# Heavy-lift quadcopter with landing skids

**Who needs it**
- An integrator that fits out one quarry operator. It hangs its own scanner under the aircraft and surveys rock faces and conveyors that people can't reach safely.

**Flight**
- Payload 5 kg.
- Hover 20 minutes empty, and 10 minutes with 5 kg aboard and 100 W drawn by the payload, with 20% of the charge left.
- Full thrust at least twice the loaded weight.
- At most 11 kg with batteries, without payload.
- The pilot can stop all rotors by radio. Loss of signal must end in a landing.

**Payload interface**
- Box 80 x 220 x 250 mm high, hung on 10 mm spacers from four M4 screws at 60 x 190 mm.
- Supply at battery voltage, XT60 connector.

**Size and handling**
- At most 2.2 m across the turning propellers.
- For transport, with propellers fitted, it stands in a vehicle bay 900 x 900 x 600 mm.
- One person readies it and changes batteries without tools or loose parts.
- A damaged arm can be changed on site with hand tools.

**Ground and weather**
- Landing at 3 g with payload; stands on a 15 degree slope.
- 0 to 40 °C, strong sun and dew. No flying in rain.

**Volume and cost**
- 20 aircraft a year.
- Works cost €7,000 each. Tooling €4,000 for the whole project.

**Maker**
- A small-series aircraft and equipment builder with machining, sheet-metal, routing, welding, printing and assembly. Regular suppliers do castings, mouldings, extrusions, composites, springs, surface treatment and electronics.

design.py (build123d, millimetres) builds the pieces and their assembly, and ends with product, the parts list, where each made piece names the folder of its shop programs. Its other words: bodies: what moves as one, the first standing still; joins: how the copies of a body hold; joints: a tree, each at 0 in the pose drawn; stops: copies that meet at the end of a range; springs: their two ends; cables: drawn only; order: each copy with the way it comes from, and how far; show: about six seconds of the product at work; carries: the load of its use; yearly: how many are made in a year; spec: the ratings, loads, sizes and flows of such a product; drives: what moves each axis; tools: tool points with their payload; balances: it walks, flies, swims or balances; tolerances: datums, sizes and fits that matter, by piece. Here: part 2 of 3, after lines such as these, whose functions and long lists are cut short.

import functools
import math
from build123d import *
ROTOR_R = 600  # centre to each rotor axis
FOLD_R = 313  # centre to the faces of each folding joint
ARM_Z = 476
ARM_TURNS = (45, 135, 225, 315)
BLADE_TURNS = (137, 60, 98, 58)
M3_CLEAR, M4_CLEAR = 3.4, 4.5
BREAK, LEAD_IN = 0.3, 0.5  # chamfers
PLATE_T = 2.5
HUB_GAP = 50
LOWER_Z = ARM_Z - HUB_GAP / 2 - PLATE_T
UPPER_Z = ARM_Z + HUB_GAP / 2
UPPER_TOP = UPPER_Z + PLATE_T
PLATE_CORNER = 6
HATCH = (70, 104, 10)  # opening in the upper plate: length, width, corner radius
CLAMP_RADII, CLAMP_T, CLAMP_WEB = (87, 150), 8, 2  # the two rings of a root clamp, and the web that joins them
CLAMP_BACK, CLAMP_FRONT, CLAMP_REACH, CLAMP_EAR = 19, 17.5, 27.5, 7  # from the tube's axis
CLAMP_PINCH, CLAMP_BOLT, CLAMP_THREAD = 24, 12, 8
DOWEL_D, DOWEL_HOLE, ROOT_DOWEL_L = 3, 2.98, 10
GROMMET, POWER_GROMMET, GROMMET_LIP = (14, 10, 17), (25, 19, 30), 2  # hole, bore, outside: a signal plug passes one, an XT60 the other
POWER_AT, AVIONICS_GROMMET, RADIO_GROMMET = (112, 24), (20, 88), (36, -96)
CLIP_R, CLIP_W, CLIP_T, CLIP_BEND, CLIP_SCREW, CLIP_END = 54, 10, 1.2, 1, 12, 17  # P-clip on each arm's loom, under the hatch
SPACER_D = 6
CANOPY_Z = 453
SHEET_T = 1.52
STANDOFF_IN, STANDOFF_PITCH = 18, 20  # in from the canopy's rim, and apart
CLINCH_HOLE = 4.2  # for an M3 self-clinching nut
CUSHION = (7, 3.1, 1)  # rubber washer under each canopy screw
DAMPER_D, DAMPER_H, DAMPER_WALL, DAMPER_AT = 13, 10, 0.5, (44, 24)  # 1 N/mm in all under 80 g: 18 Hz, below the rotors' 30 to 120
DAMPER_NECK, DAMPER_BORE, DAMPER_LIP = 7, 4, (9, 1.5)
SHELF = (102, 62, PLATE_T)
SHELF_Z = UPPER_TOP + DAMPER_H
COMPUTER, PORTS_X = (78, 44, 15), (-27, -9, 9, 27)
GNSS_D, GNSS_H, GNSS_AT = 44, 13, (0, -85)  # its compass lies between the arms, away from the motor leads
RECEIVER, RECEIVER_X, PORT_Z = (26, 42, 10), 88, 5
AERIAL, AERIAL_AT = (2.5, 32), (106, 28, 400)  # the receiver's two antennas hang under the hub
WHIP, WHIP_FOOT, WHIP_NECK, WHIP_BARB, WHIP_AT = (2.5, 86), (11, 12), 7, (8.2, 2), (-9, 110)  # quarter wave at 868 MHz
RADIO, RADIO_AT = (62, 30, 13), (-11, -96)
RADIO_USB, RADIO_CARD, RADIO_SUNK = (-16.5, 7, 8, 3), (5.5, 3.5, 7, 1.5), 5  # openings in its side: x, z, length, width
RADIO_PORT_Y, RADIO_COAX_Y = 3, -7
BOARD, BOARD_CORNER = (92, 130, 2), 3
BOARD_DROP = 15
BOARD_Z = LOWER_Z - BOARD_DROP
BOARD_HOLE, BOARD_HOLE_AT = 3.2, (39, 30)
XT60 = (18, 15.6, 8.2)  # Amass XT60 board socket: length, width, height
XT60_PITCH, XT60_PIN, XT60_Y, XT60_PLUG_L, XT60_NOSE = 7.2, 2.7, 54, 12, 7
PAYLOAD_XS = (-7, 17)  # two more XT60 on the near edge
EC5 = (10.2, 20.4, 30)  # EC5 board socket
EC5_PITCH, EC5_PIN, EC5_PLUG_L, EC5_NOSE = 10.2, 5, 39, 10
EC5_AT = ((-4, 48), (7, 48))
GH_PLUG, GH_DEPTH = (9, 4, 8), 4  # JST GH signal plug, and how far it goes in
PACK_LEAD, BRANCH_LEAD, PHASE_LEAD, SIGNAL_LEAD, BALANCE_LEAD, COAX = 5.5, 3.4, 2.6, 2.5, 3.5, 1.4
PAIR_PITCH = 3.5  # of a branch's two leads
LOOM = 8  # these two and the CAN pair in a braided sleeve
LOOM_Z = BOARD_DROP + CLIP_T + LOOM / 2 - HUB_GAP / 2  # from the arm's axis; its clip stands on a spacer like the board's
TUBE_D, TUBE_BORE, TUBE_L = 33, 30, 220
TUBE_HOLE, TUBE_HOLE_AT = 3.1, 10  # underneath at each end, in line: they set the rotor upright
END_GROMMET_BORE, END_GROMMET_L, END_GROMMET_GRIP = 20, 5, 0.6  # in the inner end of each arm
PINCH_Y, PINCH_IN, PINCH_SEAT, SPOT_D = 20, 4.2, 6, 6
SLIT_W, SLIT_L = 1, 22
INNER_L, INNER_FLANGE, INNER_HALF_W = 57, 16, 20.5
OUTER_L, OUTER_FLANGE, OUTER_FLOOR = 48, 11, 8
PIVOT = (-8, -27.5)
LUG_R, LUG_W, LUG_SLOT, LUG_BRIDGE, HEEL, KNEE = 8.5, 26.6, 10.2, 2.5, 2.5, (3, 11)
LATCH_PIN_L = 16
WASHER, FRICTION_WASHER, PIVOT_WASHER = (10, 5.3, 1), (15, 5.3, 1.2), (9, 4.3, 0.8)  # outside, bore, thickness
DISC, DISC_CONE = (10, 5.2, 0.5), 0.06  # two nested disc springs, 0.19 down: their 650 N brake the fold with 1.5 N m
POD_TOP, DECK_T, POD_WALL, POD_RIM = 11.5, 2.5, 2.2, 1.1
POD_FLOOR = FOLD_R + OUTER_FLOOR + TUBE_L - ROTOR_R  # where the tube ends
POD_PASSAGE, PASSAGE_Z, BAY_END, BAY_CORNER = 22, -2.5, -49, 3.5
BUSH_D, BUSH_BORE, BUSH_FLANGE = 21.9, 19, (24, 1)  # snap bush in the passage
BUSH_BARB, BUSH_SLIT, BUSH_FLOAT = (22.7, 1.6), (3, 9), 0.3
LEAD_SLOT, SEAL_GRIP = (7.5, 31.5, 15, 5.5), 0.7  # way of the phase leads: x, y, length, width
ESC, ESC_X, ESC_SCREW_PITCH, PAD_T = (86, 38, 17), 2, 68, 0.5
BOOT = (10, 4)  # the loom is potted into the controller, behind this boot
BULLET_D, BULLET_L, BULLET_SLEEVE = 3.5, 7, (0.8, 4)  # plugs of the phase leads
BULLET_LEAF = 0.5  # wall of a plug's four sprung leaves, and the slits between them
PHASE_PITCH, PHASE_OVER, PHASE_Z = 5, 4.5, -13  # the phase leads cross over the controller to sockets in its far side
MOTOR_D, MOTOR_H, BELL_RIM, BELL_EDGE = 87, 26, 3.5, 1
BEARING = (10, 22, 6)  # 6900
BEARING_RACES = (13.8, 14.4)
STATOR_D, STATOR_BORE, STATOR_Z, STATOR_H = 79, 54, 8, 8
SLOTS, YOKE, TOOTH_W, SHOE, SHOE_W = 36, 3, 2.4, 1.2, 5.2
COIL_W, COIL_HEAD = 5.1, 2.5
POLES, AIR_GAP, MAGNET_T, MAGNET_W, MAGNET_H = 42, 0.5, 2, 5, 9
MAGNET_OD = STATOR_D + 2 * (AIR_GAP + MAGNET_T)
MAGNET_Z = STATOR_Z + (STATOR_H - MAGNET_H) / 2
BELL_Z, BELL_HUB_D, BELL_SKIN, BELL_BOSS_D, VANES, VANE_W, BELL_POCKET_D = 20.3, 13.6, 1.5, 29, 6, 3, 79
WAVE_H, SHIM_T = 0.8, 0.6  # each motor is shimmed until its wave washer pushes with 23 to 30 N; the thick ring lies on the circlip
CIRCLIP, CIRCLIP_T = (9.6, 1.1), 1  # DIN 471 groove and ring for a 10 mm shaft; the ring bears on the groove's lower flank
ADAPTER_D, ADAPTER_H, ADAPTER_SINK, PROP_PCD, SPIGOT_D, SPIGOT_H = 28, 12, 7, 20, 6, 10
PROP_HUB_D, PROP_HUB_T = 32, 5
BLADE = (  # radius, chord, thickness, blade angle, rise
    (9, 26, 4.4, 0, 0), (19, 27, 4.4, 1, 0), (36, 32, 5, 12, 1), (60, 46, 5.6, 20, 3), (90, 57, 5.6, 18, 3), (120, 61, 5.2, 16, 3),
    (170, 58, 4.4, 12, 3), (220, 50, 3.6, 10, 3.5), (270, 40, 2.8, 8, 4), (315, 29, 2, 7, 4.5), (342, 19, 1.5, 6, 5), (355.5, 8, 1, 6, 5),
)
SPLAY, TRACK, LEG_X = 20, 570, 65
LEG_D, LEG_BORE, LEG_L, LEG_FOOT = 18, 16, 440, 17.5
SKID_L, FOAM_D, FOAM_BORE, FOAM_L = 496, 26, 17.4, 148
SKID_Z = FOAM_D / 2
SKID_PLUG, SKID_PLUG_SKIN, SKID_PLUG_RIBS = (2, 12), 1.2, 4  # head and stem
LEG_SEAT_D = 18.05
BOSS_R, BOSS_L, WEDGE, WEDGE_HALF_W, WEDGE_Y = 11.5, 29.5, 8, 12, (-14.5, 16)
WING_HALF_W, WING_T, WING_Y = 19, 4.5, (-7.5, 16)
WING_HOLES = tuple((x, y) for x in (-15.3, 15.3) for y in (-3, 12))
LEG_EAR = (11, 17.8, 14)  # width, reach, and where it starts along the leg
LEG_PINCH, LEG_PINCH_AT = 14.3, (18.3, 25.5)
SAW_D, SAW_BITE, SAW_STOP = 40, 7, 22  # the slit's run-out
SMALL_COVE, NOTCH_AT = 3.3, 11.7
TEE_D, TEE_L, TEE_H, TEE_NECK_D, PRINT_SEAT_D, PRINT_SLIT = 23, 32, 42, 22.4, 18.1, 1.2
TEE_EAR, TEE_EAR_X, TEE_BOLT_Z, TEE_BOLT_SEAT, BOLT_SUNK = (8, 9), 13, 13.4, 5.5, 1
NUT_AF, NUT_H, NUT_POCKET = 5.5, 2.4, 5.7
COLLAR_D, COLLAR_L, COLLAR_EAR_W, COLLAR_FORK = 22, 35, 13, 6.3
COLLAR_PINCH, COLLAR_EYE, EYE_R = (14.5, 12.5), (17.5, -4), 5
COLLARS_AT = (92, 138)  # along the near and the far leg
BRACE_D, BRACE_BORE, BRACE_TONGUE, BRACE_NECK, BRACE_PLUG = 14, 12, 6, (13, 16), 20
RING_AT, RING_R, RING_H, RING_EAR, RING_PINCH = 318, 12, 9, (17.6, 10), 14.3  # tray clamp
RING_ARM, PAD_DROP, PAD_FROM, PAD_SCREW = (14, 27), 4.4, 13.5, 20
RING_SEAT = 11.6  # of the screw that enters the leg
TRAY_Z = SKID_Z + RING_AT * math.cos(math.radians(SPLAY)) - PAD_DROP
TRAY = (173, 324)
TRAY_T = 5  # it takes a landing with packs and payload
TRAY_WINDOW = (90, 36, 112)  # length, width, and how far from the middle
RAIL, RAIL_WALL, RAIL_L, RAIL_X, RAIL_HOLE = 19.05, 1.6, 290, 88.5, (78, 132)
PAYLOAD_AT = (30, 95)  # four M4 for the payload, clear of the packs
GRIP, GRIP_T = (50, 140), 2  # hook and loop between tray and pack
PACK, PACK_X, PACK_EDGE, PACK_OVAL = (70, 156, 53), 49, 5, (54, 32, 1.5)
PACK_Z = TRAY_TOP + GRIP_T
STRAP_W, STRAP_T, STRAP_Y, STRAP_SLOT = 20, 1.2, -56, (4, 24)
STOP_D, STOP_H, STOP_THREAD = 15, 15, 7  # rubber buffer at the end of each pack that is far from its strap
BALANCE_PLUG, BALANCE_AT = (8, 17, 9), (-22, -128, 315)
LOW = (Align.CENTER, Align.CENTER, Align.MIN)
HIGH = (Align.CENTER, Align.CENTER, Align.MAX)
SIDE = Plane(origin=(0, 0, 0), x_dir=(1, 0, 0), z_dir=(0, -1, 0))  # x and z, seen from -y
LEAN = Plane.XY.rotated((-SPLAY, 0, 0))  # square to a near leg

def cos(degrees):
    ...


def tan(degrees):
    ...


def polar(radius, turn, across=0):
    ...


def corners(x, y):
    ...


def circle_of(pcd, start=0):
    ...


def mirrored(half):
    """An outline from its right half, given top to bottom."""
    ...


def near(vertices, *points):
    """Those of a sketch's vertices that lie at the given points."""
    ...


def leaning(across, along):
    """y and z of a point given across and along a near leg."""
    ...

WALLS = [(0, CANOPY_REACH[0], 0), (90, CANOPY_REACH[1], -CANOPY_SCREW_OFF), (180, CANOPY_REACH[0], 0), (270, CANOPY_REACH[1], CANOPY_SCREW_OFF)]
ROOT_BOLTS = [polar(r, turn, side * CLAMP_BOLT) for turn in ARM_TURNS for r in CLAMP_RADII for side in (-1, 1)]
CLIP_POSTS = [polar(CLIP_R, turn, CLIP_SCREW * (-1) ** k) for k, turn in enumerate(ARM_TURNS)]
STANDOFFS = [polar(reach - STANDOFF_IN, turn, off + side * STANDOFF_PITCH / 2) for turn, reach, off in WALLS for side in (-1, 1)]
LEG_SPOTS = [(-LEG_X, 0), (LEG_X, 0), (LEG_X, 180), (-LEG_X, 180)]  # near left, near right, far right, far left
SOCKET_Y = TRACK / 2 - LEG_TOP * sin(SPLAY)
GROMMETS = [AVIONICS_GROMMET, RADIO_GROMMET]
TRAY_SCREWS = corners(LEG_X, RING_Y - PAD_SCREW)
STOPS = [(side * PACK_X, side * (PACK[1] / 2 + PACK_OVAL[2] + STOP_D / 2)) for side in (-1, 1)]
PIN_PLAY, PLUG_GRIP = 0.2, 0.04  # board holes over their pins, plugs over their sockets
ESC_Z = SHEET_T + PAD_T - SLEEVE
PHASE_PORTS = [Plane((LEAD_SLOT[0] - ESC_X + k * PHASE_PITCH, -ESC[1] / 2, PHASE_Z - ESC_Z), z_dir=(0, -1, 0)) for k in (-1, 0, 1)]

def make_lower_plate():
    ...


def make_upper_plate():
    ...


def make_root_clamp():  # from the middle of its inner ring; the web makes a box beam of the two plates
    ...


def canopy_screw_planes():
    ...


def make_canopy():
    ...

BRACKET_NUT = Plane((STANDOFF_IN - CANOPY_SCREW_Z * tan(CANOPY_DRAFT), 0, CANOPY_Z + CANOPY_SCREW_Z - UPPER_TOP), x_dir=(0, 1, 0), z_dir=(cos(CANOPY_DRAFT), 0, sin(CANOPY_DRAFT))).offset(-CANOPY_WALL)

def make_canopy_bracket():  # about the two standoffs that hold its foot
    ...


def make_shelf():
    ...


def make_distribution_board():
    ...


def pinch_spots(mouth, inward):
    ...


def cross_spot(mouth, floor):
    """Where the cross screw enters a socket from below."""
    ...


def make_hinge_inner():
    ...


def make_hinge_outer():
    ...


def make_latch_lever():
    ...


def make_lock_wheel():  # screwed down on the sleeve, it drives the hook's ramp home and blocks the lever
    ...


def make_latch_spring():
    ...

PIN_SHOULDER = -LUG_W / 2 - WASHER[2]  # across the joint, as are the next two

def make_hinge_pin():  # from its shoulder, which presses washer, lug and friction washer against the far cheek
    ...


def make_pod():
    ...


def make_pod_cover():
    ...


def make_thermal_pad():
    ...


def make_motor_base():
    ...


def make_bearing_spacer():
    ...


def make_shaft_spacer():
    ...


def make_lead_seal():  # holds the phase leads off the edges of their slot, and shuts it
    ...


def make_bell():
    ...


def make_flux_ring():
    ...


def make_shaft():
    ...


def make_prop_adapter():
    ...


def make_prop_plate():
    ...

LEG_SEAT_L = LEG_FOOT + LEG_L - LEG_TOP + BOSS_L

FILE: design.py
def make_leg_socket():  # about the leg's axis where it meets the hub
    ear_w, ear_reach, ear_from = LEG_EAR
    underside = lambda y: (y, -WEDGE / cos(SPLAY) - y * tan(SPLAY))
    with BuildPart() as socket:
        with BuildSketch(LEAN.offset(-WEDGE)) as plan:
            Circle(BOSS_R)
            Rectangle(ear_w, ear_reach, align=(Align.CENTER, Align.MAX))
            fillet([v for v in plan.vertices() if -BOSS_R < v.Y < -1], SMALL_COVE)
        extrude(amount=WEDGE - BOSS_L)
        with Locations(LEAN * Pos(0, -NOTCH_AT, -WEDGE)):  # frees the ear from the flange
            Box(2 * BOSS_R, ear_reach, ear_from - WEDGE, align=(Align.CENTER, Align.MAX, Align.MAX), mode=Mode.SUBTRACT)
        with BuildSketch(Plane.YZ):
            Polygon((WEDGE_Y[0], 0), underside(WEDGE_Y[0]), underside(WEDGE_Y[1]), (WEDGE_Y[1], 0), align=None)
        extrude(amount=WEDGE_HALF_W, both=True)
        with BuildSketch() as wings:
            root = (WEDGE_HALF_W, WING_Y[0])
            Polygon(*mirrored([(WING_HALF_W, WING_Y[1]), (WING_HALF_W, WING_Y[0]), root, (WEDGE_HALF_W, WING_Y[0] - SMALL_COVE - 1)]), align=None)
            fillet(near(wings.vertices(), *mirrored([root])), SMALL_COVE)
            Rectangle(2 * WEDGE_HALF_W, 4 * WEDGE_Y[1], mode=Mode.SUBTRACT)
        extrude(amount=-WING_T)
        with Locations(LEAN.offset(-BOSS_L).reverse()):
            CounterSinkHole(LEG_SEAT_D / 2, LEG_SEAT_D / 2 + LEAD_IN, LEG_SEAT_L, 90)
        with BuildSketch(Plane.YZ):
            with Locations(Location(leaning(-SAW_BITE - SAW_D / 2, -SAW_STOP - SAW_D / 2), 90 - SPLAY)):
                SlotCenterToCenter(SAW_D, SAW_D)
        extrude(amount=SLIT_W / 2, both=True, mode=Mode.SUBTRACT)
        with Locations(*[Plane.YZ * Pos(*leaning(-LEG_PINCH, -s)) for s in LEG_PINCH_AT]):
            Cylinder(3 / 2, ear_w, align=HIGH, mode=Mode.SUBTRACT)  # M3
            Cylinder(M3_CLEAR / 2, ear_w, align=LOW, mode=Mode.SUBTRACT)
            with Locations((0, 0, ear_w / 2)):
                Cylinder(SPOT_D / 2, BOSS_R, align=LOW, mode=Mode.SUBTRACT)
        with Locations(*WING_HOLES):
            Cylinder(3 / 2, WING_T, align=HIGH, mode=Mode.SUBTRACT)  # M3
    return socket.part


def make_tray_clamp():  # z along the leg, y toward the tray
    level = Plane.XY.rotated((SPLAY, 0, 0))
    with BuildPart() as clamp:
        with BuildSketch() as plan:
            Circle(RING_R)
            Rectangle(*RING_EAR, align=(Align.MIN, Align.CENTER))
            Rectangle(*RING_ARM, align=(Align.CENTER, Align.MIN))
            fillet([v for v in plan.vertices() if abs(math.hypot(v.X, v.Y) - RING_R) < 0.01 and v.X > -RING_R + 1], 2.5)
            fillet(plan.vertices().group_by(Axis.Y)[-1], 3)
        extrude(amount=RING_H / 2, both=True)
        with Locations((0, 0, RING_H / 2)):
            CounterSinkHole(LEG_SEAT_D / 2, LEG_SEAT_D / 2 + LEAD_IN, counter_sink_angle=90)
        with Locations(level * Pos(0, PAD_FROM, -PAD_DROP)):  # the level pad under the tray
            Box(2 * RING_R, RING_ARM[1], RING_H, align=(Align.CENTER, Align.MIN, Align.MIN), mode=Mode.SUBTRACT)
        with Locations(level * Pos(0, PAD_SCREW, -PAD_DROP)):
            Hole(3 / 2)  # M3
        Box(2 * RING_R, SLIT_W, RING_H, align=(Align.MIN, Align.CENTER, Align.CENTER), mode=Mode.SUBTRACT)
        with Locations(SIDE * Pos(RING_PINCH, 0)):
            Cylinder(3 / 2, RING_EAR[1], align=HIGH, mode=Mode.SUBTRACT)  # M3
            Cylinder(M3_CLEAR / 2, RING_EAR[1], align=LOW, mode=Mode.SUBTRACT)
            with Locations((0, 0, RING_EAR[1] / 2)):
                Cylinder(SPOT_D / 2, RING_R, align=LOW, mode=Mode.SUBTRACT)
        with Locations(SIDE.offset(RING_SEAT)):
            Cylinder(3 / 2, RING_SEAT, align=HIGH, mode=Mode.SUBTRACT)  # M3
            Cylinder(SPOT_D / 2, RING_R, align=LOW, mode=Mode.SUBTRACT)
    return clamp.part


def cut_bolt_way(plane, seat):
    """A bolt's way through a printed clamp: its head bears at +seat, its nut lies in a hexagon at -seat."""
    with Locations(plane):
        Cylinder(M3_CLEAR / 2, 2 * TEE_D, mode=Mode.SUBTRACT)
        with Locations((0, 0, seat)):
            Cylinder(SPOT_D / 2 + 0.1, TEE_D, align=LOW, mode=Mode.SUBTRACT)
    with BuildSketch(plane.offset(-seat), mode=Mode.PRIVATE) as pocket:
        RegularPolygon(NUT_POCKET / 2, 6, major_radius=False)
    extrude(pocket.sketch, -TEE_D, mode=Mode.SUBTRACT)


TEE_BOLTS = [(SIDE.shift_origin((x, 0, TEE_H - TEE_EAR[0] / 2)), TEE_EAR[1] / 2 - BOLT_SUNK) for x in (-TEE_EAR_X, TEE_EAR_X)]
TEE_BOLTS += [(SIDE.shift_origin((0, 0, TEE_BOLT_Z)), TEE_BOLT_SEAT)]


def make_tee():  # about the skid's axis, z along the leg
    with BuildPart() as tee:
        Cylinder(TEE_D / 2, TEE_L, rotation=(0, 90, 0))
        chamfer(tee.edges().filter_by(GeomType.CIRCLE), 1)
        Cylinder(TEE_NECK_D / 2, TEE_H, align=LOW, rotation=(0, 0, 90))
        with BuildSketch(SIDE):
            with Locations((0, TEE_H - TEE_EAR[0] / 2)):
                RectangleRounded(2 * TEE_EAR_X + TEE_EAR[0] + 1, TEE_EAR[0], 3)
            Polygon(*mirrored([(TEE_EAR_X, TEE_H - TEE_EAR[0] + 1), (LEG_D / 2, TEE_H / 2)]), align=None)
        extrude(amount=TEE_EAR[1] / 2, both=True)
        with Locations(Plane.YZ.offset(TEE_L / 2), Plane.YZ.offset(-TEE_L / 2).reverse()):
            CounterSinkHole(PRINT_SEAT_D / 2, PRINT_SEAT_D / 2 + LEAD_IN, TEE_L, 90)
        with Locations((0, 0, TEE_H)):
            CounterSinkHole(PRINT_SEAT_D / 2, PRINT_SEAT_D / 2 + LEAD_IN, TEE_H - LEG_FOOT, 90)
        Box(2 * TEE_L, PRINT_SLIT, TEE_H, align=LOW, mode=Mode.SUBTRACT)
        for plane, seat in TEE_BOLTS:
            cut_bolt_way(plane, seat)
    return tee.part


COLLAR_BOLTS = [(Plane.YZ.shift_origin((0, *spot)), COLLAR_EAR_W / 2 - BOLT_SUNK) for spot in (COLLAR_PINCH, COLLAR_EYE)]


def make_brace_collar():  # z along the leg, y toward the brace
    fork_top = COLLAR_PINCH[1] - EYE_R
    with BuildPart() as collar:
        Cylinder(COLLAR_D / 2, COLLAR_L)
        with BuildSketch(Plane.YZ) as ear:
            Polygon((0, -COLLAR_L / 2), (COLLAR_D / 2 + 1, -COLLAR_L / 2), (COLLAR_EYE[0] + EYE_R + 1, COLLAR_EYE[1] - 3), (COLLAR_PINCH[0] + EYE_R + 1, COLLAR_L / 2), (0, COLLAR_L / 2), align=None)
            fillet(ear.vertices().sort_by(Axis.X)[-2:], 4)
        extrude(amount=COLLAR_EAR_W / 2, both=True)
        with Locations((0, 0, COLLAR_L / 2)):
            CounterSinkHole(PRINT_SEAT_D / 2, PRINT_SEAT_D / 2 + LEAD_IN, counter_sink_angle=90)
        Box(PRINT_SLIT, COLLAR_L, COLLAR_L, align=(Align.CENTER, Align.MIN, Align.CENTER), mode=Mode.SUBTRACT)
        with Locations((0, COLLAR_D / 2 + 0.5, fork_top)):
            Box(COLLAR_FORK, COLLAR_L, COLLAR_L, align=(Align.CENTER, Align.MIN, Align.MAX), mode=Mode.SUBTRACT)
        for plane, seat in COLLAR_BOLTS:
            cut_bolt_way(plane, seat)
    return collar.part


def make_brace_end():  # about its eye, z along the brace
    with BuildPart() as end:
        with Locations((0, 0, BRACE_NECK[1])):
            Cylinder((BRACE_BORE - 0.2) / 2, BRACE_PLUG, align=LOW)
            chamfer(end.edges().sort_by(Axis.Z)[-1], 1)
            Cylinder(BRACE_D / 2, BRACE_NECK[1] - BRACE_NECK[0], align=HIGH)
        with BuildSketch(Plane.YZ):
            Circle(EYE_R)
            Rectangle(2 * EYE_R, BRACE_NECK[0], align=(Align.CENTER, Align.MIN))
            Circle(M3_CLEAR / 2, mode=Mode.SUBTRACT)
        extrude(amount=BRACE_TONGUE / 2, both=True)
    return end.part


def make_skid_sleeve():
    with BuildPart() as sleeve:
        Cylinder(FOAM_D / 2, FOAM_L, align=LOW)
        Hole(FOAM_BORE / 2)
    return sleeve.part


STRAP_SLOT_X = PACK_X - PACK[0] / 2 - STRAP_T / 2


def make_tray():
    length, width, apart = TRAY_WINDOW
    with BuildPart() as tray:
        with BuildSketch():
            RectangleRounded(*TRAY, PLATE_CORNER)
            with Locations((0, -apart - width / 3), (0, apart + width / 3)):
                RectangleRounded(length, width, PLATE_CORNER, mode=Mode.SUBTRACT)
            with Locations(*corners(STRAP_SLOT_X, STRAP_Y)[::2]):
                SlotOverall(STRAP_SLOT[1] + STRAP_SLOT[0], STRAP_SLOT[0], rotation=90, mode=Mode.SUBTRACT)
        extrude(amount=TRAY_T)
        with Locations(*TRAY_SCREWS, *corners(*RAIL_HOLE)):
            Hole(M3_CLEAR / 2)
        with Locations(*STOPS, *corners(*PAYLOAD_AT)):
            Hole(M4_CLEAR / 2)
    return tray.part


def make_tray_rail():  # z along the angle's corner
    with BuildPart() as rail:
        with BuildSketch():
            Rectangle(RAIL, RAIL_WALL, align=Align.MIN)
            Rectangle(RAIL_WALL, RAIL, align=Align.MIN)
        extrude(amount=RAIL_L / 2, both=True)
        with Locations(*[SIDE * Pos(RAIL_X - RAIL_HOLE[0], side * RAIL_HOLE[1]) for side in (-1, 1)]):
            Hole(M3_CLEAR / 2)
    return rail.part


# ======== Bought units
def make_tube(d, bore, length):  # roll-wrapped carbon
    with BuildPart() as tube:
        Cylinder(d / 2, length, align=LOW)
        Hole(bore / 2)
    return tube.part


def make_arm_tube():
    with BuildPart() as tube:
        add(make_tube(TUBE_D, TUBE_BORE, TUBE_L))
        with Locations(*[Plane.YZ * Pos(0, z) for z in (TUBE_HOLE_AT, TUBE_L - TUBE_HOLE_AT)]):
            Cylinder(TUBE_HOLE / 2, TUBE_D, align=LOW, mode=Mode.SUBTRACT)
    return tube.part


def make_leg():
    with BuildPart() as tube:
        add(make_tube(LEG_D, LEG_BORE, LEG_L))
        with Locations(SIDE * Pos(0, RING_AT - LEG_FOOT)):
            Cylinder(TUBE_HOLE / 2, LEG_D, align=LOW, mode=Mode.SUBTRACT)
    return tube.part


def blade_section(radius, chord, thick, angle, rise):
    """An aerofoil across the blade, leading edge toward +y; it grows from a plain oval at the hub."""
    foil = min(max((radius - PROP_HUB_D / 2) / 50, 0), 1)
    faces = []
    for side in (1, -1):
        points = []
        for k in range(9):
            u = (1 - cos(22.5 * k)) / 2
            half = thick * ((1 - foil) * math.sqrt(u * (1 - u)) + foil * 1.3 * math.sqrt(u) * (1 - u) ** 0.9)
            y, z = polar(chord * (0.5 - 0.05 * foil - u), angle, side * half + foil * 0.12 * chord * u * (1 - u))
            points.append((radius, y, z + rise + PROP_HUB_T / 2))
        faces.append(Edge.make_spline(points, parameters=list(range(9))))
    return Face(Wire(faces))


@functools.cache
def make_propeller_ccw():  # 28 x 9.4 inch
    with BuildPart() as propeller:
        blade = loft([blade_section(*row) for row in BLADE], mode=Mode.PRIVATE)
        Cylinder(PROP_HUB_D / 2, PROP_HUB_T, align=LOW, rotation=(0, 0, 90))
        with PolarLocations(0, 2):
            add(blade)
        Hole(SPIGOT_D / 2, PROP_HUB_T)
        with Locations(*circle_of(PROP_PCD)):
            Hole(3.2 / 2, PROP_HUB_T)
    return propeller.part


def make_propeller_cw():
    with BuildPart() as propeller:
        add(mirror(make_propeller_ccw(), Plane.XZ, mode=Mode.PRIVATE))
    return propeller.part


def make_stator_stack():
    root = STATOR_BORE / 2 + YOKE
    with BuildPart() as stack:
        with BuildSketch(Plane.XY.offset(STATOR_Z)):
            with PolarLocations(STATOR_D / 2, SLOTS):
                Rectangle(STATOR_D / 2 - root + 1, TOOTH_W, align=(Align.MAX, Align.CENTER))
                Rectangle(2 * SHOE, SHOE_W)
            Circle(STATOR_D / 2, mode=Mode.INTERSECT)
            Circle(root)
            Circle(STATOR_BORE / 2, mode=Mode.SUBTRACT)
        extrude(amount=STATOR_H)
    return stack.part


def make_winding():  # a coil on each tooth, joined in three phases underneath
    inner, outer = STATOR_BORE / 2 + YOKE + 0.2, STATOR_D / 2 - SHOE - 0.3
    with BuildPart() as coil:
        with BuildSketch(Plane.YZ.offset(inner)):
            with Locations((0, STATOR_Z + STATOR_H / 2)):
                Rectangle(COIL_W, STATOR_H + 2 * COIL_HEAD)
                Rectangle(TOOTH_W, STATOR_H, mode=Mode.SUBTRACT)
        extrude(amount=outer - inner)
    with BuildPart() as winding:
        with PolarLocations(0, SLOTS):
            add(coil.part)
        with BuildSketch(Plane.XY.offset(STATOR_Z - COIL_HEAD - 0.5)):
            Circle(inner + 4)
            Circle(inner + 1, mode=Mode.SUBTRACT)
        extrude(amount=1.5)
    return winding.part


def make_magnet_ring():  # segments on a thin carrier
    with BuildPart() as ring:
        with BuildSketch(Plane.XY.offset(MAGNET_Z)):
            Circle(MAGNET_OD / 2)
            Circle(MAGNET_OD / 2 - MAGNET_T, mode=Mode.SUBTRACT)
            with PolarLocations(MAGNET_OD / 2 - 0.4, POLES):
                Rectangle(MAGNET_T, math.pi * (MAGNET_OD - 2 * MAGNET_T) / POLES - MAGNET_W, align=(Align.MAX, Align.CENTER), mode=Mode.SUBTRACT)
        extrude(amount=MAGNET_H)
    return ring.part


def make_case(length, width, height, corner=3):
    """The case of an electronic unit, standing on z = 0."""
    with BuildPart() as case:
        with BuildSketch():
            RectangleRounded(length, width, corner)
        extrude(amount=height)
        chamfer(case.edges().group_by(Axis.Z)[-1], corner / 3)
    return case.part


def make_speed_controller():
    with BuildPart() as controller:
        add(make_case(*ESC))
        with GridLocations(ESC_SCREW_PITCH, 0, 2, 1):
            Cylinder(3 / 2, 6, align=LOW, mode=Mode.SUBTRACT)  # M3
        with Locations(*PHASE_PORTS):
            Cylinder(BULLET_D / 2, BULLET_L + 1, align=HIGH, mode=Mode.SUBTRACT)
        with Locations(Plane.YZ.offset(1 - ESC[0] / 2) * Pos(0, LOOM_Z - ESC_Z)):
            Cylinder(BOOT[0] / 2, BOOT[1] + 1, align=HIGH)
    return controller.part


def make_bullet_plug(d=BULLET_D):  # a slit pin, and the sleeve over its solder cup
    with BuildPart() as plug:
        Cylinder(d / 2, BULLET_L, align=HIGH)  # the leaves as they lie sprung in the socket
        chamfer(plug.edges().sort_by(Axis.Z)[0], BREAK)
        Cylinder((d + BULLET_SLEEVE[0]) / 2, BULLET_SLEEVE[1], align=LOW)
        with Locations((0, 0, -BULLET_LEAF)):
            Cylinder(d / 2 - BULLET_LEAF, BULLET_L, align=HIGH, mode=Mode.SUBTRACT)
            Box(BULLET_LEAF, 2 * d, BULLET_L, align=HIGH, mode=Mode.SUBTRACT)
            Box(2 * d, BULLET_LEAF, BULLET_L, align=HIGH, mode=Mode.SUBTRACT)
    return plug.part


PORTS = [Plane((x, side * COMPUTER[1] / 2, COMPUTER[2] / 2), x_dir=(side, 0, 0), z_dir=(0, side, 0)) for side in (1, -1) for x in PORTS_X]
GNSS_PORT = Plane((-GNSS_D / 2, 0, PORT_Z), x_dir=(0, -1, 0), z_dir=(-1, 0, 0))
RECEIVER_PORT = Plane((0, -RECEIVER[1] / 2, PORT_Z), x_dir=(1, 0, 0), z_dir=(0, -1, 0))
RADIO_PORT = Plane((RADIO[0] / 2, RADIO_PORT_Y, RADIO[2] / 2), x_dir=(0, 1, 0), z_dir=(1, 0, 0))


def with_sockets(case, *ports):
    """A unit's case with its JST GH sockets."""
    with BuildPart() as unit:
        add(case)
        with BuildSketch(*ports):
            Polygon(*keyed(*GH_PLUG[:2]), align=None)
        extrude(amount=-GH_DEPTH, mode=Mode.SUBTRACT)
    return unit.part


def make_flight_computer():
    return with_sockets(make_case(*COMPUTER), *PORTS)


def make_control_receiver():
    return with_sockets(make_case(*RECEIVER), RECEIVER_PORT)


def make_telemetry_radio():
    with BuildPart() as radio:
        add(with_sockets(make_case(*RADIO), RADIO_PORT))
        with BuildSketch(SIDE.offset(-RADIO[1] / 2)):
            for x, z, length, width in (RADIO_USB, RADIO_CARD):
                with Locations((x, z)):
                    RectangleRounded(length, width, width / 3)
        extrude(amount=RADIO_SUNK, mode=Mode.SUBTRACT)
    return radio.part


def make_whip_antenna():  # its rubber foot snaps into the lower plate
    (d, length), (foot_d, foot_l), (barb_d, barb_l) = WHIP, WHIP_FOOT, WHIP_BARB
    with BuildPart() as whip:
        Cylinder(d / 2, length, align=HIGH)
        Cone(d, foot_d / 2, foot_l, align=HIGH)
        Cylinder(WHIP_NECK / 2, PLATE_T, align=LOW)
        with Locations((0, 0, PLATE_T)):
            Cone(barb_d / 2, WHIP_NECK / 2 - LEAD_IN, barb_l, align=LOW)
    return whip.part


def make_receiver_antenna():
    with BuildPart() as aerial:
        Cylinder(AERIAL[0] / 2, AERIAL[1], align=LOW)
        chamfer(aerial.edges().filter_by(GeomType.CIRCLE), BREAK)
    return aerial.part


def make_signal_plug():
    with BuildPart() as plug:
        with BuildSketch(Plane.XY.offset(-GH_DEPTH)):
            Polygon(*keyed(GH_PLUG[0] + PLUG_GRIP, GH_PLUG[1]), align=None)
        extrude(amount=GH_PLUG[2])
    return plug.part


def make_satellite_receiver():
    with BuildPart() as puck:
        Cylinder(GNSS_D / 2, GNSS_H, align=LOW)
        fillet(puck.edges().sort_by(Axis.Z)[-1], 4)
    return with_sockets(puck.part, GNSS_PORT)


def make_pack():
    width, height, proud = PACK_OVAL
    with BuildPart() as pack:
        Box(*PACK, align=LOW)
        fillet(pack.edges(), PACK_EDGE)
        with BuildSketch(SIDE):  # the padded ends
            with Locations((0, PACK[2] / 2)):
                RectangleRounded(width, height, height / 2 - 2)
                Rectangle(width, 1, mode=Mode.SUBTRACT)
        extrude(amount=PACK[1] / 2 + proud, both=True)
    return pack.part


def make_grip_pad():
    with BuildPart() as pad:
        with BuildSketch():
            RectangleRounded(*GRIP, PLATE_CORNER)
        extrude(amount=GRIP_T)
    return pad.part


def make_pack_stop():
    with BuildPart() as stop:
        Cylinder(STOP_D / 2, STOP_H, align=LOW)
        fillet(stop.edges().sort_by(Axis.Z)[-1], 1)
        Cylinder(4 / 2, STOP_THREAD, align=LOW, mode=Mode.SUBTRACT)  # M4
    return stop.part


def make_strap():  # round a pack, its rail and the tray
    inner, outer, top, bottom = PACK_X - PACK[0] / 2, PACK_X + PACK[0] / 2, PACK_Z + PACK[2] - TRAY_Z, -RAIL_WALL
    with BuildPart() as strap:
        with BuildSketch(SIDE, mode=Mode.PRIVATE) as loop:
            Polygon((inner, bottom), (RAIL_X, bottom), (RAIL_X, bottom + RAIL), (outer, top - PACK_EDGE), (outer, top), (inner, top), align=None)
            fillet(loop.vertices().group_by(Axis.Y)[-1], PACK_EDGE - 0.1)
        with BuildSketch(SIDE):
            add(loop.sketch_local)
            offset(amount=STRAP_T)
            add(loop.sketch_local, mode=Mode.SUBTRACT)
        extrude(amount=STRAP_W / 2, both=True)
    return strap.part


def keyed(width, height):
    """A plug's section, with two corners cut so that it goes in one way only."""
    cut = height / 4
    return [(-width / 2, -height / 2), (width / 2 - cut, -height / 2), (width / 2, cut - height / 2), (width / 2, height / 2 - cut), (width / 2 - cut, height / 2), (-width / 2, height / 2)]


def make_branch_socket():  # XT60, lying on the board with its mouth at x = 0
    length, width, height = XT60
    mouth = Plane.YZ.shift_origin((0, 0, height / 2))
    with BuildPart() as socket:
        Box(*XT60, align=(Align.MAX, Align.CENTER, Align.MIN))
        with BuildSketch(mouth):
            Polygon(*keyed(width - 2, height - 2), align=None)
        extrude(amount=-XT60_NOSE, mode=Mode.SUBTRACT)
        with Locations(*[(XT60_PIN - length, side * XT60_PITCH / 2) for side in (-1, 1)]):
            Cylinder(XT60_PIN / 2, BOARD[2] + 1, align=HIGH)
    return socket.part


def make_branch_plug():
    length, width, height = XT60
    with BuildPart() as plug:
        for inset, reach in ((0, XT60_PLUG_L), (2 - PLUG_GRIP, -XT60_NOSE)):
            with BuildSketch(Plane.YZ.shift_origin((0, 0, height / 2))):
                Polygon(*keyed(width - inset, height - inset), align=None)
            extrude(amount=reach)
    return plug.part


def make_pack_socket():  # EC5, standing on the board
    with BuildPart() as socket:
        add(make_case(*EC5, 4))
        with BuildSketch(Plane.XY.offset(EC5[2])):
            Polygon(*[(b, a) for a, b in keyed(EC5[1] - 5, EC5[0] - 4)][::-1], align=None)
        extrude(amount=-EC5_NOSE, mode=Mode.SUBTRACT)
        with GridLocations(0, EC5_PITCH, 1, 2):
            Cylinder(EC5_PIN / 2, BOARD[2] + 1, align=HIGH)
    return socket.part


def make_pack_plug():
    with BuildPart() as plug:
        add(make_case(EC5[0], EC5[1], EC5_PLUG_L, 4))
        with BuildSketch():
            Polygon(*[(b, a) for a, b in keyed(EC5[1] - 5 + PLUG_GRIP, EC5[0] - 4)][::-1], align=None)
        extrude(amount=-EC5_NOSE)
    return plug.part


def make_damper():  # a hollow ball, with a neck at each end that is pulled through its plate
    lip_d, lip_t = DAMPER_LIP
    with BuildPart() as damper:
        with Locations((0, 0, DAMPER_H / 2)):
            Sphere(DAMPER_D / 2)
            Cylinder(DAMPER_D, DAMPER_H, mode=Mode.INTERSECT)
            Cylinder(DAMPER_NECK / 2, DAMPER_H + 2 * PLATE_T)
        with Locations((0, 0, -PLATE_T - lip_t / 2), (0, 0, DAMPER_H + PLATE_T + lip_t / 2)):
            Cylinder(lip_d / 2, lip_t)
        with BuildPart(mode=Mode.SUBTRACT):
            with Locations((0, 0, DAMPER_H / 2)):
                Sphere(DAMPER_D / 2 - DAMPER_WALL)
                Cylinder(DAMPER_D, DAMPER_H - 2 * DAMPER_WALL, mode=Mode.INTERSECT)
                Cylinder(DAMPER_BORE / 2, 2 * DAMPER_H)
    return damper.part


def make_grommet(hole, bore, outside):
    with BuildPart() as grommet:
        with Locations((0, 0, -GROMMET_LIP / 2), (0, 0, PLATE_T + GROMMET_LIP / 2)):
            Cylinder(outside / 2, GROMMET_LIP)
        fillet(grommet.edges().filter_by(GeomType.CIRCLE), 0.4 * GROMMET_LIP)
        Cylinder(hole / 2, PLATE_T, align=LOW)
        Hole(bore / 2)
    return grommet.part


def make_cable_bush():
    grip, (barb_d, barb_l), (slit_w, slit_l) = BAY_END - POD_FLOOR + BUSH_FLOAT, BUSH_BARB, BUSH_SLIT
    with BuildPart() as bush:
        Cylinder(BUSH_FLANGE[0] / 2, BUSH_FLANGE[1], align=HIGH)
        Cylinder(BUSH_D / 2, grip, align=LOW)
        with Locations((0, 0, grip)):
            Cone(barb_d / 2, BUSH_D / 2 - BREAK, barb_l, align=LOW)
        Hole(BUSH_BORE / 2)
        with Locations((0, 0, grip + barb_l)):  # four fingers
            Box(slit_w, 2 * barb_d, slit_l, align=HIGH, mode=Mode.SUBTRACT)
            Box(2 * barb_d, slit_w, slit_l, align=HIGH, mode=Mode.SUBTRACT)
    return bush.part


def make_end_grommet():
    with BuildPart() as grommet:
        Cylinder(TUBE_D / 2, GROMMET_LIP, align=HIGH)
        Cylinder((TUBE_BORE + END_GROMMET_GRIP) / 2, END_GROMMET_L, align=LOW)
        Hole(END_GROMMET_BORE / 2)
        ends = grommet.edges().filter_by(GeomType.CIRCLE).group_by(Axis.Z)
        fillet(ends[0] + ends[-1], 0.4 * GROMMET_LIP)
    return grommet.part


CLIP_LEGS = 2 * CLIP_T + 0.2


def make_loom_clip():  # closed, with the loom along y
    loop, bend, upper = (LOOM + CLIP_T) / 2, CLIP_BEND + CLIP_T / 2, CLIP_LEGS - CLIP_T / 2
    fall = math.degrees(math.asin((loop + CLIP_T / 2 - upper - bend) / (loop + bend)))
    knee = (loop + bend) * cos(fall)
    with BuildPart() as clip:
        with BuildLine(Plane.XZ) as path:
            Line((CLIP_END, CLIP_T / 2), (0, CLIP_T / 2))
            CenterArc((0, loop + CLIP_T / 2), loop, -90, -270 - fall)
            CenterArc((knee, upper + bend), bend, 180 - fall, 90 + fall)
            Line((knee, upper), (CLIP_END, upper))
        with BuildSketch(Plane((CLIP_END, 0, CLIP_T / 2), x_dir=(0, 1, 0), z_dir=(-1, 0, 0))):
            Rectangle(CLIP_W, CLIP_T)
        sweep(path=path.line)
        with Locations((CLIP_SCREW, 0)):
            Hole(M3_CLEAR / 2)
        fillet(clip.edges().filter_by(Axis.Z).group_by(Axis.X)[-1], 0.4 * CLIP_W)
    return clip.part


def make_skid_plug():  # its ribs as they lie in the tube
    (head, stem), core = SKID_PLUG, LEG_BORE / 2 - SKID_PLUG_SKIN
    with BuildPart() as plug:
        Cylinder(LEG_D / 2, head, align=LOW)
        Cylinder(core, stem, align=HIGH)
        with Locations(*[(0, 0, -stem * (k + 1) / (SKID_PLUG_RIBS + 1)) for k in range(SKID_PLUG_RIBS)]):
            Cylinder(LEG_BORE / 2 + PLUG_GRIP, 0.9)
        Cylinder(core - SKID_PLUG_SKIN, stem, align=HIGH, mode=Mode.SUBTRACT)
    return plug.part


# ======== Standard parts
def make_ring(d, bore, height):  # washers, shims, spacers and bearing rings
    with BuildPart() as ring:
        Cylinder(d / 2, height, align=LOW)
        Hole(bore / 2)
    return ring.part


def make_screw(d, length, button=False):  # ISO 4762, or ISO 7380
    head, high, key = {(3, False): (5.5, 3, 2.5), (3, True): (5.7, 1.65, 2), (4, True): (7.6, 2.2, 2.5)}[d, button]
    top = [(0.45 * head, 0.4 * high), (0.25 * head, high)] if button else [(head / 2 - 0.25, high)]
    with BuildPart() as screw:
        with BuildSketch(SIDE):
            Polygon((0, -length), (0.38 * d, -length), (d / 2, 0.12 * d - length), (d / 2, 0), (head / 2, 0), (head / 2, high * (0.15 if button else 0.9)), *top, (0, high), align=None)
        revolve(axis=Axis.Z)
        with BuildSketch(Plane.XY.offset(high)):
            RegularPolygon(key / 2, 6, major_radius=False)
        extrude(amount=-0.55 * high, mode=Mode.SUBTRACT)
    return screw.part


def make_lock_nut(d):  # ISO 10511
    flats, hexagon, collar = {3: (NUT_AF, NUT_H, (2.6, 2.2, 1.6)), 4: (7, 3.2, (3.3, 2.8, 1.8))}[d]
    with BuildPart() as nut:
        with BuildSketch():
            RegularPolygon(flats / 2, 6, major_radius=False)
        extrude(amount=hexagon)
        with Locations((0, 0, hexagon)):
            Cone(*collar, align=LOW)
        Hole(d / 2)
    return nut.part


def make_clinch_nut():
    with BuildPart() as nut:
        Cylinder(6.3 / 2, 1.5, align=LOW)
        Cylinder(CLINCH_HOLE / 2, 0.9, align=HIGH)
        Hole(3 / 2)
    return nut.part


def make_dowel(length):
    with BuildPart() as dowel:
        Cylinder(DOWEL_D / 2, length, align=LOW)
        chamfer(dowel.edges().filter_by(GeomType.CIRCLE), BREAK)
    return dowel.part


def make_disc_spring():  # DIN 2093 A 10, at its working height
    outside, bore, thick = DISC
    with BuildPart() as disc:
        with BuildSketch(SIDE):
            Polygon((outside / 2, 0), (outside / 2, thick), (bore / 2, thick + DISC_CONE), (bore / 2, DISC_CONE), align=None)
        revolve(axis=Axis.Z)
    return disc.part

def make_circlip():  # DIN 471 10 x 1
    inner, lug, back, gap, wide = CIRCLIP[0] / 2, 3.3, 1.8, 2.4, 3
    with BuildPart() as ring:
        with BuildSketch():
            with Locations((0, 0.2 * back)):
                Circle(inner + 0.8 * back)
            with Locations((0, -0.6 * inner)):
                Rectangle(gap + 2 * wide, inner + lug, align=(Align.CENTER, Align.MAX))
            Circle(inner + lug, mode=Mode.INTERSECT)
            Circle(inner, mode=Mode.SUBTRACT)
            Rectangle(gap, inner + 2 * lug, align=(Align.CENTER, Align.MAX), mode=Mode.SUBTRACT)
            with Locations((-(gap + wide) / 2, -6), ((gap + wide) / 2, -6)):
                Circle(0.75, mode=Mode.SUBTRACT)
        extrude(amount=CIRCLIP_T)
    return ring.part


def make_wave_washer():  # at its working height
    sheet, wave = 0.2, (WAVE_H - 0.2) / 2
    rims = [Edge.make_spline([(*polar(d / 2, 10 * k), wave + wave * cos(30 * k)) for k in range(36)], periodic=True) for d in (BEARING[0] + 0.2, BELL_HUB_D)]
    with BuildPart() as washer:
        extrude(Face.make_surface_from_curves(*rims), amount=sheet, dir=(0, 0, 1))
    return washer.part


# ======== Where the pieces lie
FLIP = Rot(180, 0, 0)
ARMS = [Rot(0, 0, turn) * Pos(0, 0, ARM_Z) for turn in ARM_TURNS]  # x along the arm
FOLDS = [arm * Pos(FOLD_R, 0, 0) for arm in ARMS]
PIVOTS = [fold * Pos(PIVOT[0], 0, PIVOT[1]) * Rot(-90, 0, 0) for fold in FOLDS]  # z along the pin, toward its nut
PODS = [arm * Pos(ROTOR_R, 0, 0) for arm in ARMS]
MOTORS = [pod * Pos(0, 0, POD_TOP) for pod in PODS]
ROTORS = [motor * Rot(0, 0, blade - turn) for motor, blade, turn in zip(MOTORS, BLADE_TURNS, ARM_TURNS)]
PROPS = [rotor * Pos(0, 0, MOTOR_H + ADAPTER_H) for rotor in ROTORS]
TUBE_START = FOLD_R - INNER_FLANGE - TUBE_L
CONTROLLERS = [pod * Pos(ESC_X, 0, ESC_Z) for pod in PODS]
BRACKETS = [Rot(0, 0, turn) * Pos(reach - STANDOFF_IN, off, UPPER_TOP) for turn, reach, off in WALLS]
CLIPS = [arm * Pos(CLIP_R, 0, BOARD_DROP - HUB_GAP / 2) * Rot(0, 0, 90 * (-1) ** k) for k, arm in enumerate(ARMS)]
UNDER_BOARD = BOARD_Z - BOARD[2]
BRANCHES = [Pos(x, y, UNDER_BOARD) * Rot(0, 0, 0 if x > 0 else 180) * FLIP for x, y in corners(BOARD[0] / 2, XT60_Y)]
OUTLETS = [Pos(x, -BOARD[1] / 2, UNDER_BOARD) * Rot(0, 0, -90) * FLIP for x in PAYLOAD_XS]
INLETS = [Pos(x, y, UNDER_BOARD) * Rot(0, 0, turn) * FLIP for (x, y), turn in zip(EC5_AT, (180, 0))]
LEGS = [Pos(x, 0, 0) * Rot(0, 0, turn) * Pos(0, -TRACK / 2, SKID_Z) * Rot(-SPLAY, 0, 0) for x, turn in LEG_SPOTS]  # z up the leg
SOCKETS = [Pos(x, 0, LOWER_Z) * Rot(0, 0, turn) * Pos(0, -SOCKET_Y, 0) for x, turn in LEG_SPOTS]
SKIDS = [Pos(0, side * TRACK / 2, SKID_Z) * Rot(0, 90, 0) for side in (-1, 1)]
SKID_ENDS = [skid * end * Pos(0, 0, SKID_L / 2) for skid in SKIDS for end in (Location(), FLIP)]
COLLARS = [leg * Pos(0, 0, along) for leg, along in zip((LEGS[0], LEGS[3]), COLLARS_AT)]
EYES = [(collar * Pos(0, *COLLAR_EYE)).position for collar in COLLARS]
BRACE_ENDS = [Location(Plane(a, x_dir=(1, 0, 0), z_dir=b - a)) for a, b in (EYES, EYES[::-1])]
BRACE_L = math.floor((EYES[1] - EYES[0]).length - 2 * BRACE_NECK[1])
COMPUTER_AT = Pos(0, 0, SHELF_Z + SHELF[2])
GNSS_ON, RECEIVER_ON, RADIO_ON = Pos(*GNSS_AT, UPPER_TOP), Pos(RECEIVER_X, 0, UPPER_TOP), Pos(*RADIO_AT, LOWER_Z) * FLIP
UNIT_PORTS = [GNSS_ON * Location(GNSS_PORT), RECEIVER_ON * Location(RECEIVER_PORT), RADIO_ON * Location(RADIO_PORT)]
SIDES = [Rot(0, 0, 180), Location()]  # left pack, right pack
ALONG_X, ALONG_Y = Rot(0, 90, 0), Rot(90, 0, 0)  # turn z to +x, and to -y


# ======== Wiring
# Main rail: two 22.2 V packs in series, 44.4 V, 18 A hovering and 120 A at full thrust; 8 AWG leads, EC5 plugs, shunt on the board.
# Branches: 44.4 V, 30 A each, 40 A fuse, XT60 plug and a twisted 14 AWG pair to the speed controller in each pod
# With its CAN pair this runs through the arm in one braided sleeve, potted into the controller and held by a P-clip in the hub: no plug takes the pull of folding.
# The XT60 and the CAN plug pass every bush and grommet, so a controller comes out with its loom.
# Phase leads: three, 90 long, from the winding to bullet plugs, which go in while the controller hangs under its pod.
# Payload: 44.4 V, 10 A fuse, two XT60 sockets on the board.
# Avionics rail: 5 V, 1.5 A, from the board's regulator through a 2 A fuse to the flight computer, on one lead with the current and voltage signals.
# The flight computer feeds and reads the satellite receiver, control receiver and telemetry radio, and commands each controller by its CAN pair.
# Coaxial leads join the control receiver to its two antennas and the radio to its whip, all under the hub.
# The rotors have no encoder or brake. A radio kill command stops them, loss of signal lands the aircraft, and pulling either pack plug isolates everything.
BEND, PHASE_BEND = 3.6, 3.2  # radius of a bend, in diameters
COIL_R, COIL_PITCH, COIL_L, COIL_RAMP, COIL_STEP = 10.5, 90, 210, 70, 15  # the loom lies coiled in each tube: 60 of slack, of which a fold takes 36
RED, BLACK_LEAD, ORANGE = "#c8281e rubber", "black rubber", "#e0662a rubber"


def laid(d, finish, through, outer):
    """A cable through points, each with its direction. What lies beyond a folding joint goes with the outer body."""
    rounded = lambda v: [round(c, 2) for c in v]
    return {"d": d, "finish": finish, "through": [[outer if math.hypot(p.X, p.Y) > FOLD_R else "frame", rounded(p), rounded(way.normalized())] for p, way in through]}


def cable(d, finish, points, outer="frame", bend=BEND):
    """A cable round the corners of a path."""
    points = [Vector(p) for p in points]
    ways = [(b - a).normalized() for a, b in zip(points, points[1:])]
    through = [(points[0], ways[0])]
    for corner, before, after in zip(points[1:], ways, ways[1:]):
        reach = bend * d * tan(before.get_angle(after) / 2)
        through += [(corner - before * reach, before), (corner + after * reach, after)] if reach > 1 else [(corner, before + after)]
    return laid(d, finish, [*through, (points[-1], ways[-1])], outer)


def at(place, *point):
    return tuple((place * Pos(*point)).position)


COILS = (TUBE_START + TUBE_L // 2, ROTOR_R + POD_FLOOR - TUBE_L // 2)


def loom_at(k, r):
    """Where arm k's loom lies at that reach: in each tube a helix swells from the straight run, and sinks back into it."""
    along = min((r - middle for middle in COILS), key=abs)
    swell = (1 - cos(180 * min(1, max(0, COIL_L / 2 - abs(along)) / COIL_RAMP))) / 2
    z, y = polar(swell * COIL_R, 360 * along / COIL_PITCH)
    return Vector(at(ARMS[k], r, y, z + (1 - swell) * LOOM_Z))


def loom(k):
    """From the clip in the hub to the boot of arm k's controller."""
    inner, outer = (range(middle - COIL_L // 2, middle + COIL_L // 2 + 1, COIL_STEP) for middle in COILS)
    reaches = [CLIP_R - CLIP_W / 2, *inner, FOLD_R + PIVOT[0], FOLD_R + 1, *outer, ROTOR_R + ESC_X - ESC[0] / 2 - BOOT[1]]
    return laid(LOOM, "black fabric", [(loom_at(k, r), loom_at(k, r + 0.1) - loom_at(k, r - 0.1)) for r in reaches], f"arm {k + 1}")


def port(side, x):
    """Out of a signal plug on the flight computer, to the corner where the lead turns."""
    z = SHELF_Z + SHELF[2] + COMPUTER[2] / 2
    return [(x, side * (COMPUTER[1] / 2 + GH_PLUG[2] - GH_DEPTH), z), (x, side * (HATCH[1] / 2 - 10), z)]


def arm_cables(k):
    (sx, sy), (gx, gy) = corners(1, 1)[k], POWER_AT
    plug_z, loop_z, level, mouth = UNDER_BOARD - XT60[2] / 2, UNDER_BOARD - 24, ARM_Z + LOOM_Z, CLIP_R - CLIP_W / 2
    turned = lambda path: [(sx * a, sy * b, c) for a, b, c in path]
    cables = [loom(k)]
    for side in (1, -1):
        y, x, z = XT60_Y + side * XT60_PITCH / 2, gx + side * PAIR_PITCH / 2, level + side * PAIR_PITCH / 2
        path = [(BOARD[0] / 2 + XT60_PLUG_L, y, plug_z), (78, y, plug_z), (x - 4, y, loop_z), (x, gy, loop_z), (x, gy, z), (80, 10, z), (28, 10, z), (28, 28, z), (*polar(mouth, 45), z)]
        cables.append(cable(BRANCH_LEAD, RED if side * sx * sy > 0 else BLACK_LEAD, turned(path)))
    plug, corner = port(1, PORTS_X[2])
    path = [plug, corner, (*corner[:2], ARM_Z + 8), (corner[0], 18, ARM_Z + 8), *((*polar(r, 45, SIGNAL_LEAD), level) for r in (mouth - 12, mouth))]
    cables.append(cable(SIGNAL_LEAD, ORANGE, turned(path)))
    (x, y), socket = LEAD_SLOT[:2], -ESC[1] / 2 - BULLET_SLEEVE[1]
    back = socket - PHASE_BEND * PHASE_LEAD - LEAD_IN
    path = [(socket, PHASE_Z), (back, PHASE_Z), (back, PHASE_OVER), (y, PHASE_OVER), (y, POD_TOP + STATOR_Z - COIL_HEAD - 0.5)]
    return cables + [cable(PHASE_LEAD, BLACK_LEAD, [at(PODS[k], x + step, a, z) for a, z in path], f"arm {k + 1}", PHASE_BEND) for step in (-PHASE_PITCH, 0, PHASE_PITCH)]


def pack_cables(k):
    way, (x, y), end = (-1, 1)[k], EC5_AT[k], PACK[1] / 2
    plug_z, cables = UNDER_BOARD - EC5[2] - EC5_PLUG_L, []
    for side, finish, z, inlet in ((1, BLACK_LEAD, PACK_Z + 27, 14), (-1, RED, PACK_Z + 17, 22)):
        pin, out = y + way * side * EC5_PITCH / 2, way * (PACK_X + inlet)
        cables.append(cable(PACK_LEAD, finish, [(x, pin, plug_z), (x, pin, z), (x, way * (end + 26), z - 3), (out, way * (end + 26), z + 2), (out, way * end, z + 2)]))
    bx, by, bz = BALANCE_AT
    path = [(-PACK_X - 27, -end, PACK_Z + 9), (-PACK_X - 27, by, PACK_Z + 9), (bx - BALANCE_PLUG[0] / 2, by, bz + BALANCE_PLUG[2] / 2)]
    return cables + [cable(BALANCE_LEAD, BLACK_LEAD, [(-way * a, -way * b, c) for a, b, c in path])]


def avionics_cables():
    radio, power, satellite, receiver = (port(side, x) for side in (1, -1) for x in (PORTS_X[0], PORTS_X[3]))
    to_satellite, to_receiver, to_radio = (at(place, 0, 0, GH_PLUG[2] - GH_DEPTH) for place in UNIT_PORTS)
    deck, below, socket_z, down = UPPER_TOP + PORT_Z, UPPER_Z - 9, UNDER_BOARD - 2, (RADIO_GROMMET[0], to_radio[1])
    paths = [
        [*satellite, (-GNSS_D, -60, deck), (-GNSS_D, GNSS_AT[1], deck), to_satellite],
        [*receiver, (RECEIVER_X, receiver[1][1], deck), to_receiver],
        [*power, (*power[1][:2], below), (*AVIONICS_GROMMET, below), (*AVIONICS_GROMMET, socket_z), (AVIONICS_GROMMET[0], BOARD[1] / 2, socket_z)],
        [*radio, (*radio[1][:2], below), (0, 0, below), (0, -60, below), (*down, below), (*down, to_radio[2]), to_radio],
    ]
    return [cable(SIGNAL_LEAD, BLACK_LEAD, path) for path in paths]


def antenna_cables():
    (x, y, z), deck, below, above = AERIAL_AT, UPPER_TOP + PORT_Z, UPPER_Z - 6, LOWER_Z + 14
    aerial = [(RECEIVER_X - RECEIVER[0] / 2, 8, deck), (28, 8, deck), (28, 8, below), (x, y, below), (x, y, z + AERIAL[1])]
    socket, down = at(RADIO_ON, RADIO[0] / 2, RADIO_COAX_Y, RADIO[2] / 2), (RADIO_GROMMET[0], RADIO_GROMMET[1] + 2)
    whip = [socket, (*down, socket[2]), (*down, above), (WHIP_AT[0], -60, above), (*WHIP_AT, above), (*WHIP_AT, LOWER_Z + PLATE_T + WHIP_BARB[1])]
    return [cable(COAX, BLACK_LEAD, path) for path in (aerial, [(a, -b, c) for a, b, c in aerial], whip)]


if __name__ == "__main__":
    root_clamp, arm_tube, hinge_inner, hinge_outer = make_root_clamp(), make_arm_tube(), make_hinge_inner(), make_hinge_outer()
    latch_lever, latch_spring, lock_wheel, hinge_pin = make_latch_lever(), make_latch_spring(), make_lock_wheel(), make_hinge_pin()
    nylon_washer, friction_washer, pivot_washer, disc_spring = make_ring(*WASHER), make_ring(*FRICTION_WASHER), make_ring(*PIVOT_WASHER), make_disc_spring()
    pod, pod_cover, thermal_pad, controller = make_pod(), make_pod_cover(), make_thermal_pad(), make_speed_controller()
    motor_base, stator, winding, magnets = make_motor_base(), make_stator_stack(), make_winding(), make_magnet_ring()
    bell, flux_ring, shaft, bearing_spacer, shaft_spacer = make_bell(), make_flux_ring(), make_shaft(), make_bearing_spacer(), make_shaft_spacer()
    inner_ring, outer_ring = make_ring(BEARING_RACES[0], BEARING[0], BEARING[2]), make_ring(BEARING[1], BEARING_RACES[1], BEARING[2])
    wave_washer, shim, circlip = make_wave_washer(), make_ring(13, BEARING[0] + 0.1, SHIM_T), make_circlip()
    adapter, prop_plate, propeller_ccw, propeller_cw = make_prop_adapter(), make_prop_plate(), make_propeller_ccw(), make_propeller_cw()
    bracket, clinch_nut, damper, aerial = make_canopy_bracket(), make_clinch_nut(), make_damper(), make_receiver_antenna()
    branch_socket, branch_plug, pack_socket, pack_plug = make_branch_socket(), make_branch_plug(), make_pack_socket(), make_pack_plug()
    leg_socket, tray_clamp, tee, collar, brace_end = make_leg_socket(), make_tray_clamp(), make_tee(), make_brace_collar(), make_brace_end()
    leg, skid, skid_sleeve, skid_plug = make_leg(), make_tube(LEG_D, LEG_BORE, SKID_L), make_skid_sleeve(), make_skid_plug()
    rail, grip_pad, pack, strap, balance_plug = make_tray_rail(), make_grip_pad(), make_pack(), make_strap(), make_case(*BALANCE_PLUG, 1)
    standoff, board_spacer, pack_stop, bullet_plug = make_ring(SPACER_D, 3, HUB_GAP), make_ring(SPACER_D, 3, BOARD_DROP), make_pack_stop(), make_bullet_plug()
    root_dowel, latch_pin, lock_nut, pivot_nut = make_dowel(ROOT_DOWEL_L), make_dowel(LATCH_PIN_L), make_lock_nut(3), make_lock_nut(4)
    grommet, power_grommet, end_grommet, loom_clip = make_grommet(*GROMMET), make_grommet(*POWER_GROMMET), make_end_grommet(), make_loom_clip()
    cap_10, cap_12, cap_16 = (make_screw(3, length) for length in (10, 12, 16))
    button_4, button_6, button_8, button_10, button_14 = (make_screw(3, length, button=True) for length in (4, 6, 8, 10, 14))
    button_m4 = make_screw(4, 10, button=True)
    signal_plug, cushion, cable_bush, lead_seal = make_signal_plug(), make_ring(*CUSHION), make_cable_bush(), make_lead_seal()

    assembly = Compound(children=[
        Pos(0, 0, LOWER_Z) * make_lower_plate(),  # Lower plate-1
        Pos(0, 0, UPPER_Z) * make_upper_plate(),  # Upper plate-1
        Pos(0, 0, CANOPY_Z) * make_canopy(),  # Canopy-1
        *[place * bracket for place in BRACKETS],  # Canopy bracket
        *[place * Location(BRACKET_NUT.offset(-SHEET_T)) * FLIP * clinch_nut for place in BRACKETS],  # Clinch nut
        *[Pos(0, 0, CANOPY_Z) * Location(plane) * cushion for plane in canopy_screw_planes()],  # Canopy washer
        *[Pos(0, 0, CANOPY_Z) * Location(plane.offset(CUSHION[2])) * button_6 for plane in canopy_screw_planes()],  # Canopy screw
        *[Pos(x, y, LOWER_Z + PLATE_T) * standoff for x, y in STANDOFFS],  # Standoff
        *[Pos(x, y, LOWER_Z) * FLIP * button_8 for x, y in STANDOFFS],  # Standoff screw
        *[Pos(x, y, UPPER_TOP + SHEET_T) * button_10 for x, y in STANDOFFS],  # Bracket screw
        *[arm * Pos(CLAMP_RADII[0], 0, 0) * root_clamp for arm in ARMS],  # Root clamp
        *[arm * Pos(CLAMP_RADII[0], 0, -HUB_GAP / 2) * root_dowel for arm in ARMS],  # Root dowel
        *[arm * Pos(r, CLAMP_PINCH, -CLAMP_EAR) * FLIP * cap_12 for arm in ARMS for r in CLAMP_RADII],  # Root screw
        *[Pos(x, y, z) * way * button_8 for z, way in ((LOWER_Z, FLIP), (UPPER_TOP, Location())) for x, y in ROOT_BOLTS],  # Plate screw
        *[Pos(x, y, LOWER_Z) * grommet for x, y in GROMMETS],  # Grommet
        *[Pos(x, y, LOWER_Z) * power_grommet for x, y in corners(*POWER_AT)],  # Power grommet
        *[Pos(x, y, LOWER_Z + PLATE_T) * board_spacer for x, y in CLIP_POSTS],  # Clip post
        *[Pos(x, y, LOWER_Z) * FLIP * button_8 for x, y in CLIP_POSTS],  # Post screw
        *[place * loom_clip for place in CLIPS],  # Loom clip
        *[place * Pos(CLIP_SCREW, 0, CLIP_LEGS) * button_8 for place in CLIPS],  # Clip screw

        *[Pos(x, y, UPPER_TOP) * damper for x, y in corners(*DAMPER_AT)],  # Damper
        Pos(0, 0, SHELF_Z) * make_shelf(),  # Shelf-1
        COMPUTER_AT * make_flight_computer(),  # Flight computer-1
        *[place * signal_plug for place in [COMPUTER_AT * Location(port) for port in PORTS] + UNIT_PORTS],  # Signal plug
        GNSS_ON * make_satellite_receiver(),  # Satellite receiver-1
        RECEIVER_ON * make_control_receiver(),  # Control receiver-1
        RADIO_ON * make_telemetry_radio(),  # Telemetry radio-1
        *[Pos(AERIAL_AT[0], side * AERIAL_AT[1], AERIAL_AT[2]) * aerial for side in (1, -1)],  # Receiver antenna
        Pos(*WHIP_AT, LOWER_Z) * make_whip_antenna(),  # Whip antenna-1

        Pos(0, 0, BOARD_Z) * FLIP * make_distribution_board(),  # Distribution board-1
        *[Pos(x, y, BOARD_Z) * board_spacer for x, y in corners(*BOARD_HOLE_AT)],  # Board spacer
        *[Pos(x, y, z) * way * button_8 for z, way in ((LOWER_Z + PLATE_T, Location()), (UNDER_BOARD, FLIP)) for x, y in corners(*BOARD_HOLE_AT)],  # Board screw
        *[place * branch_socket for place in BRANCHES],  # Branch socket
        *[place * branch_plug for place in BRANCHES],  # Branch plug
        *[place * branch_socket for place in OUTLETS],  # Payload socket
        *[place * pack_socket for place in INLETS],  # Pack socket
        *[place * Pos(0, 0, EC5[2]) * pack_plug for place in INLETS],  # Pack plug

        *[arm * Pos(r, 0, 0) * ALONG_X * arm_tube for arm in ARMS for r in (TUBE_START, FOLD_R + OUTER_FLOOR)],  # Arm tube
        *[arm * Pos(TUBE_START, 0, 0) * ALONG_X * end_grommet for arm in ARMS],  # End grommet
        *[fold * hinge_inner for fold in FOLDS],  # Hinge inner
        *[fold * hinge_outer for fold in FOLDS],  # Hinge outer
        *[fold * Pos(x, y, PINCH_SEAT) * cap_12 for fold in FOLDS for x, y in pinch_spots(-INNER_L, 1) + pinch_spots(OUTER_L, -1)],  # Hinge screw
        *[fold * Pos(*cross_spot(*socket)) * FLIP * button_4 for fold in FOLDS for socket in ((-INNER_L, -INNER_FLANGE), (OUTER_L, OUTER_FLOOR))],  # Tube screw
        *[place * Pos(0, 0, PIN_SHOULDER) * hinge_pin for place in PIVOTS],  # Hinge pin
        *[place * Pos(0, 0, PIN_SHOULDER) * nylon_washer for place in PIVOTS],  # Hinge washer
        *[place * Pos(0, 0, LUG_W / 2) * friction_washer for place in PIVOTS],  # Friction washer
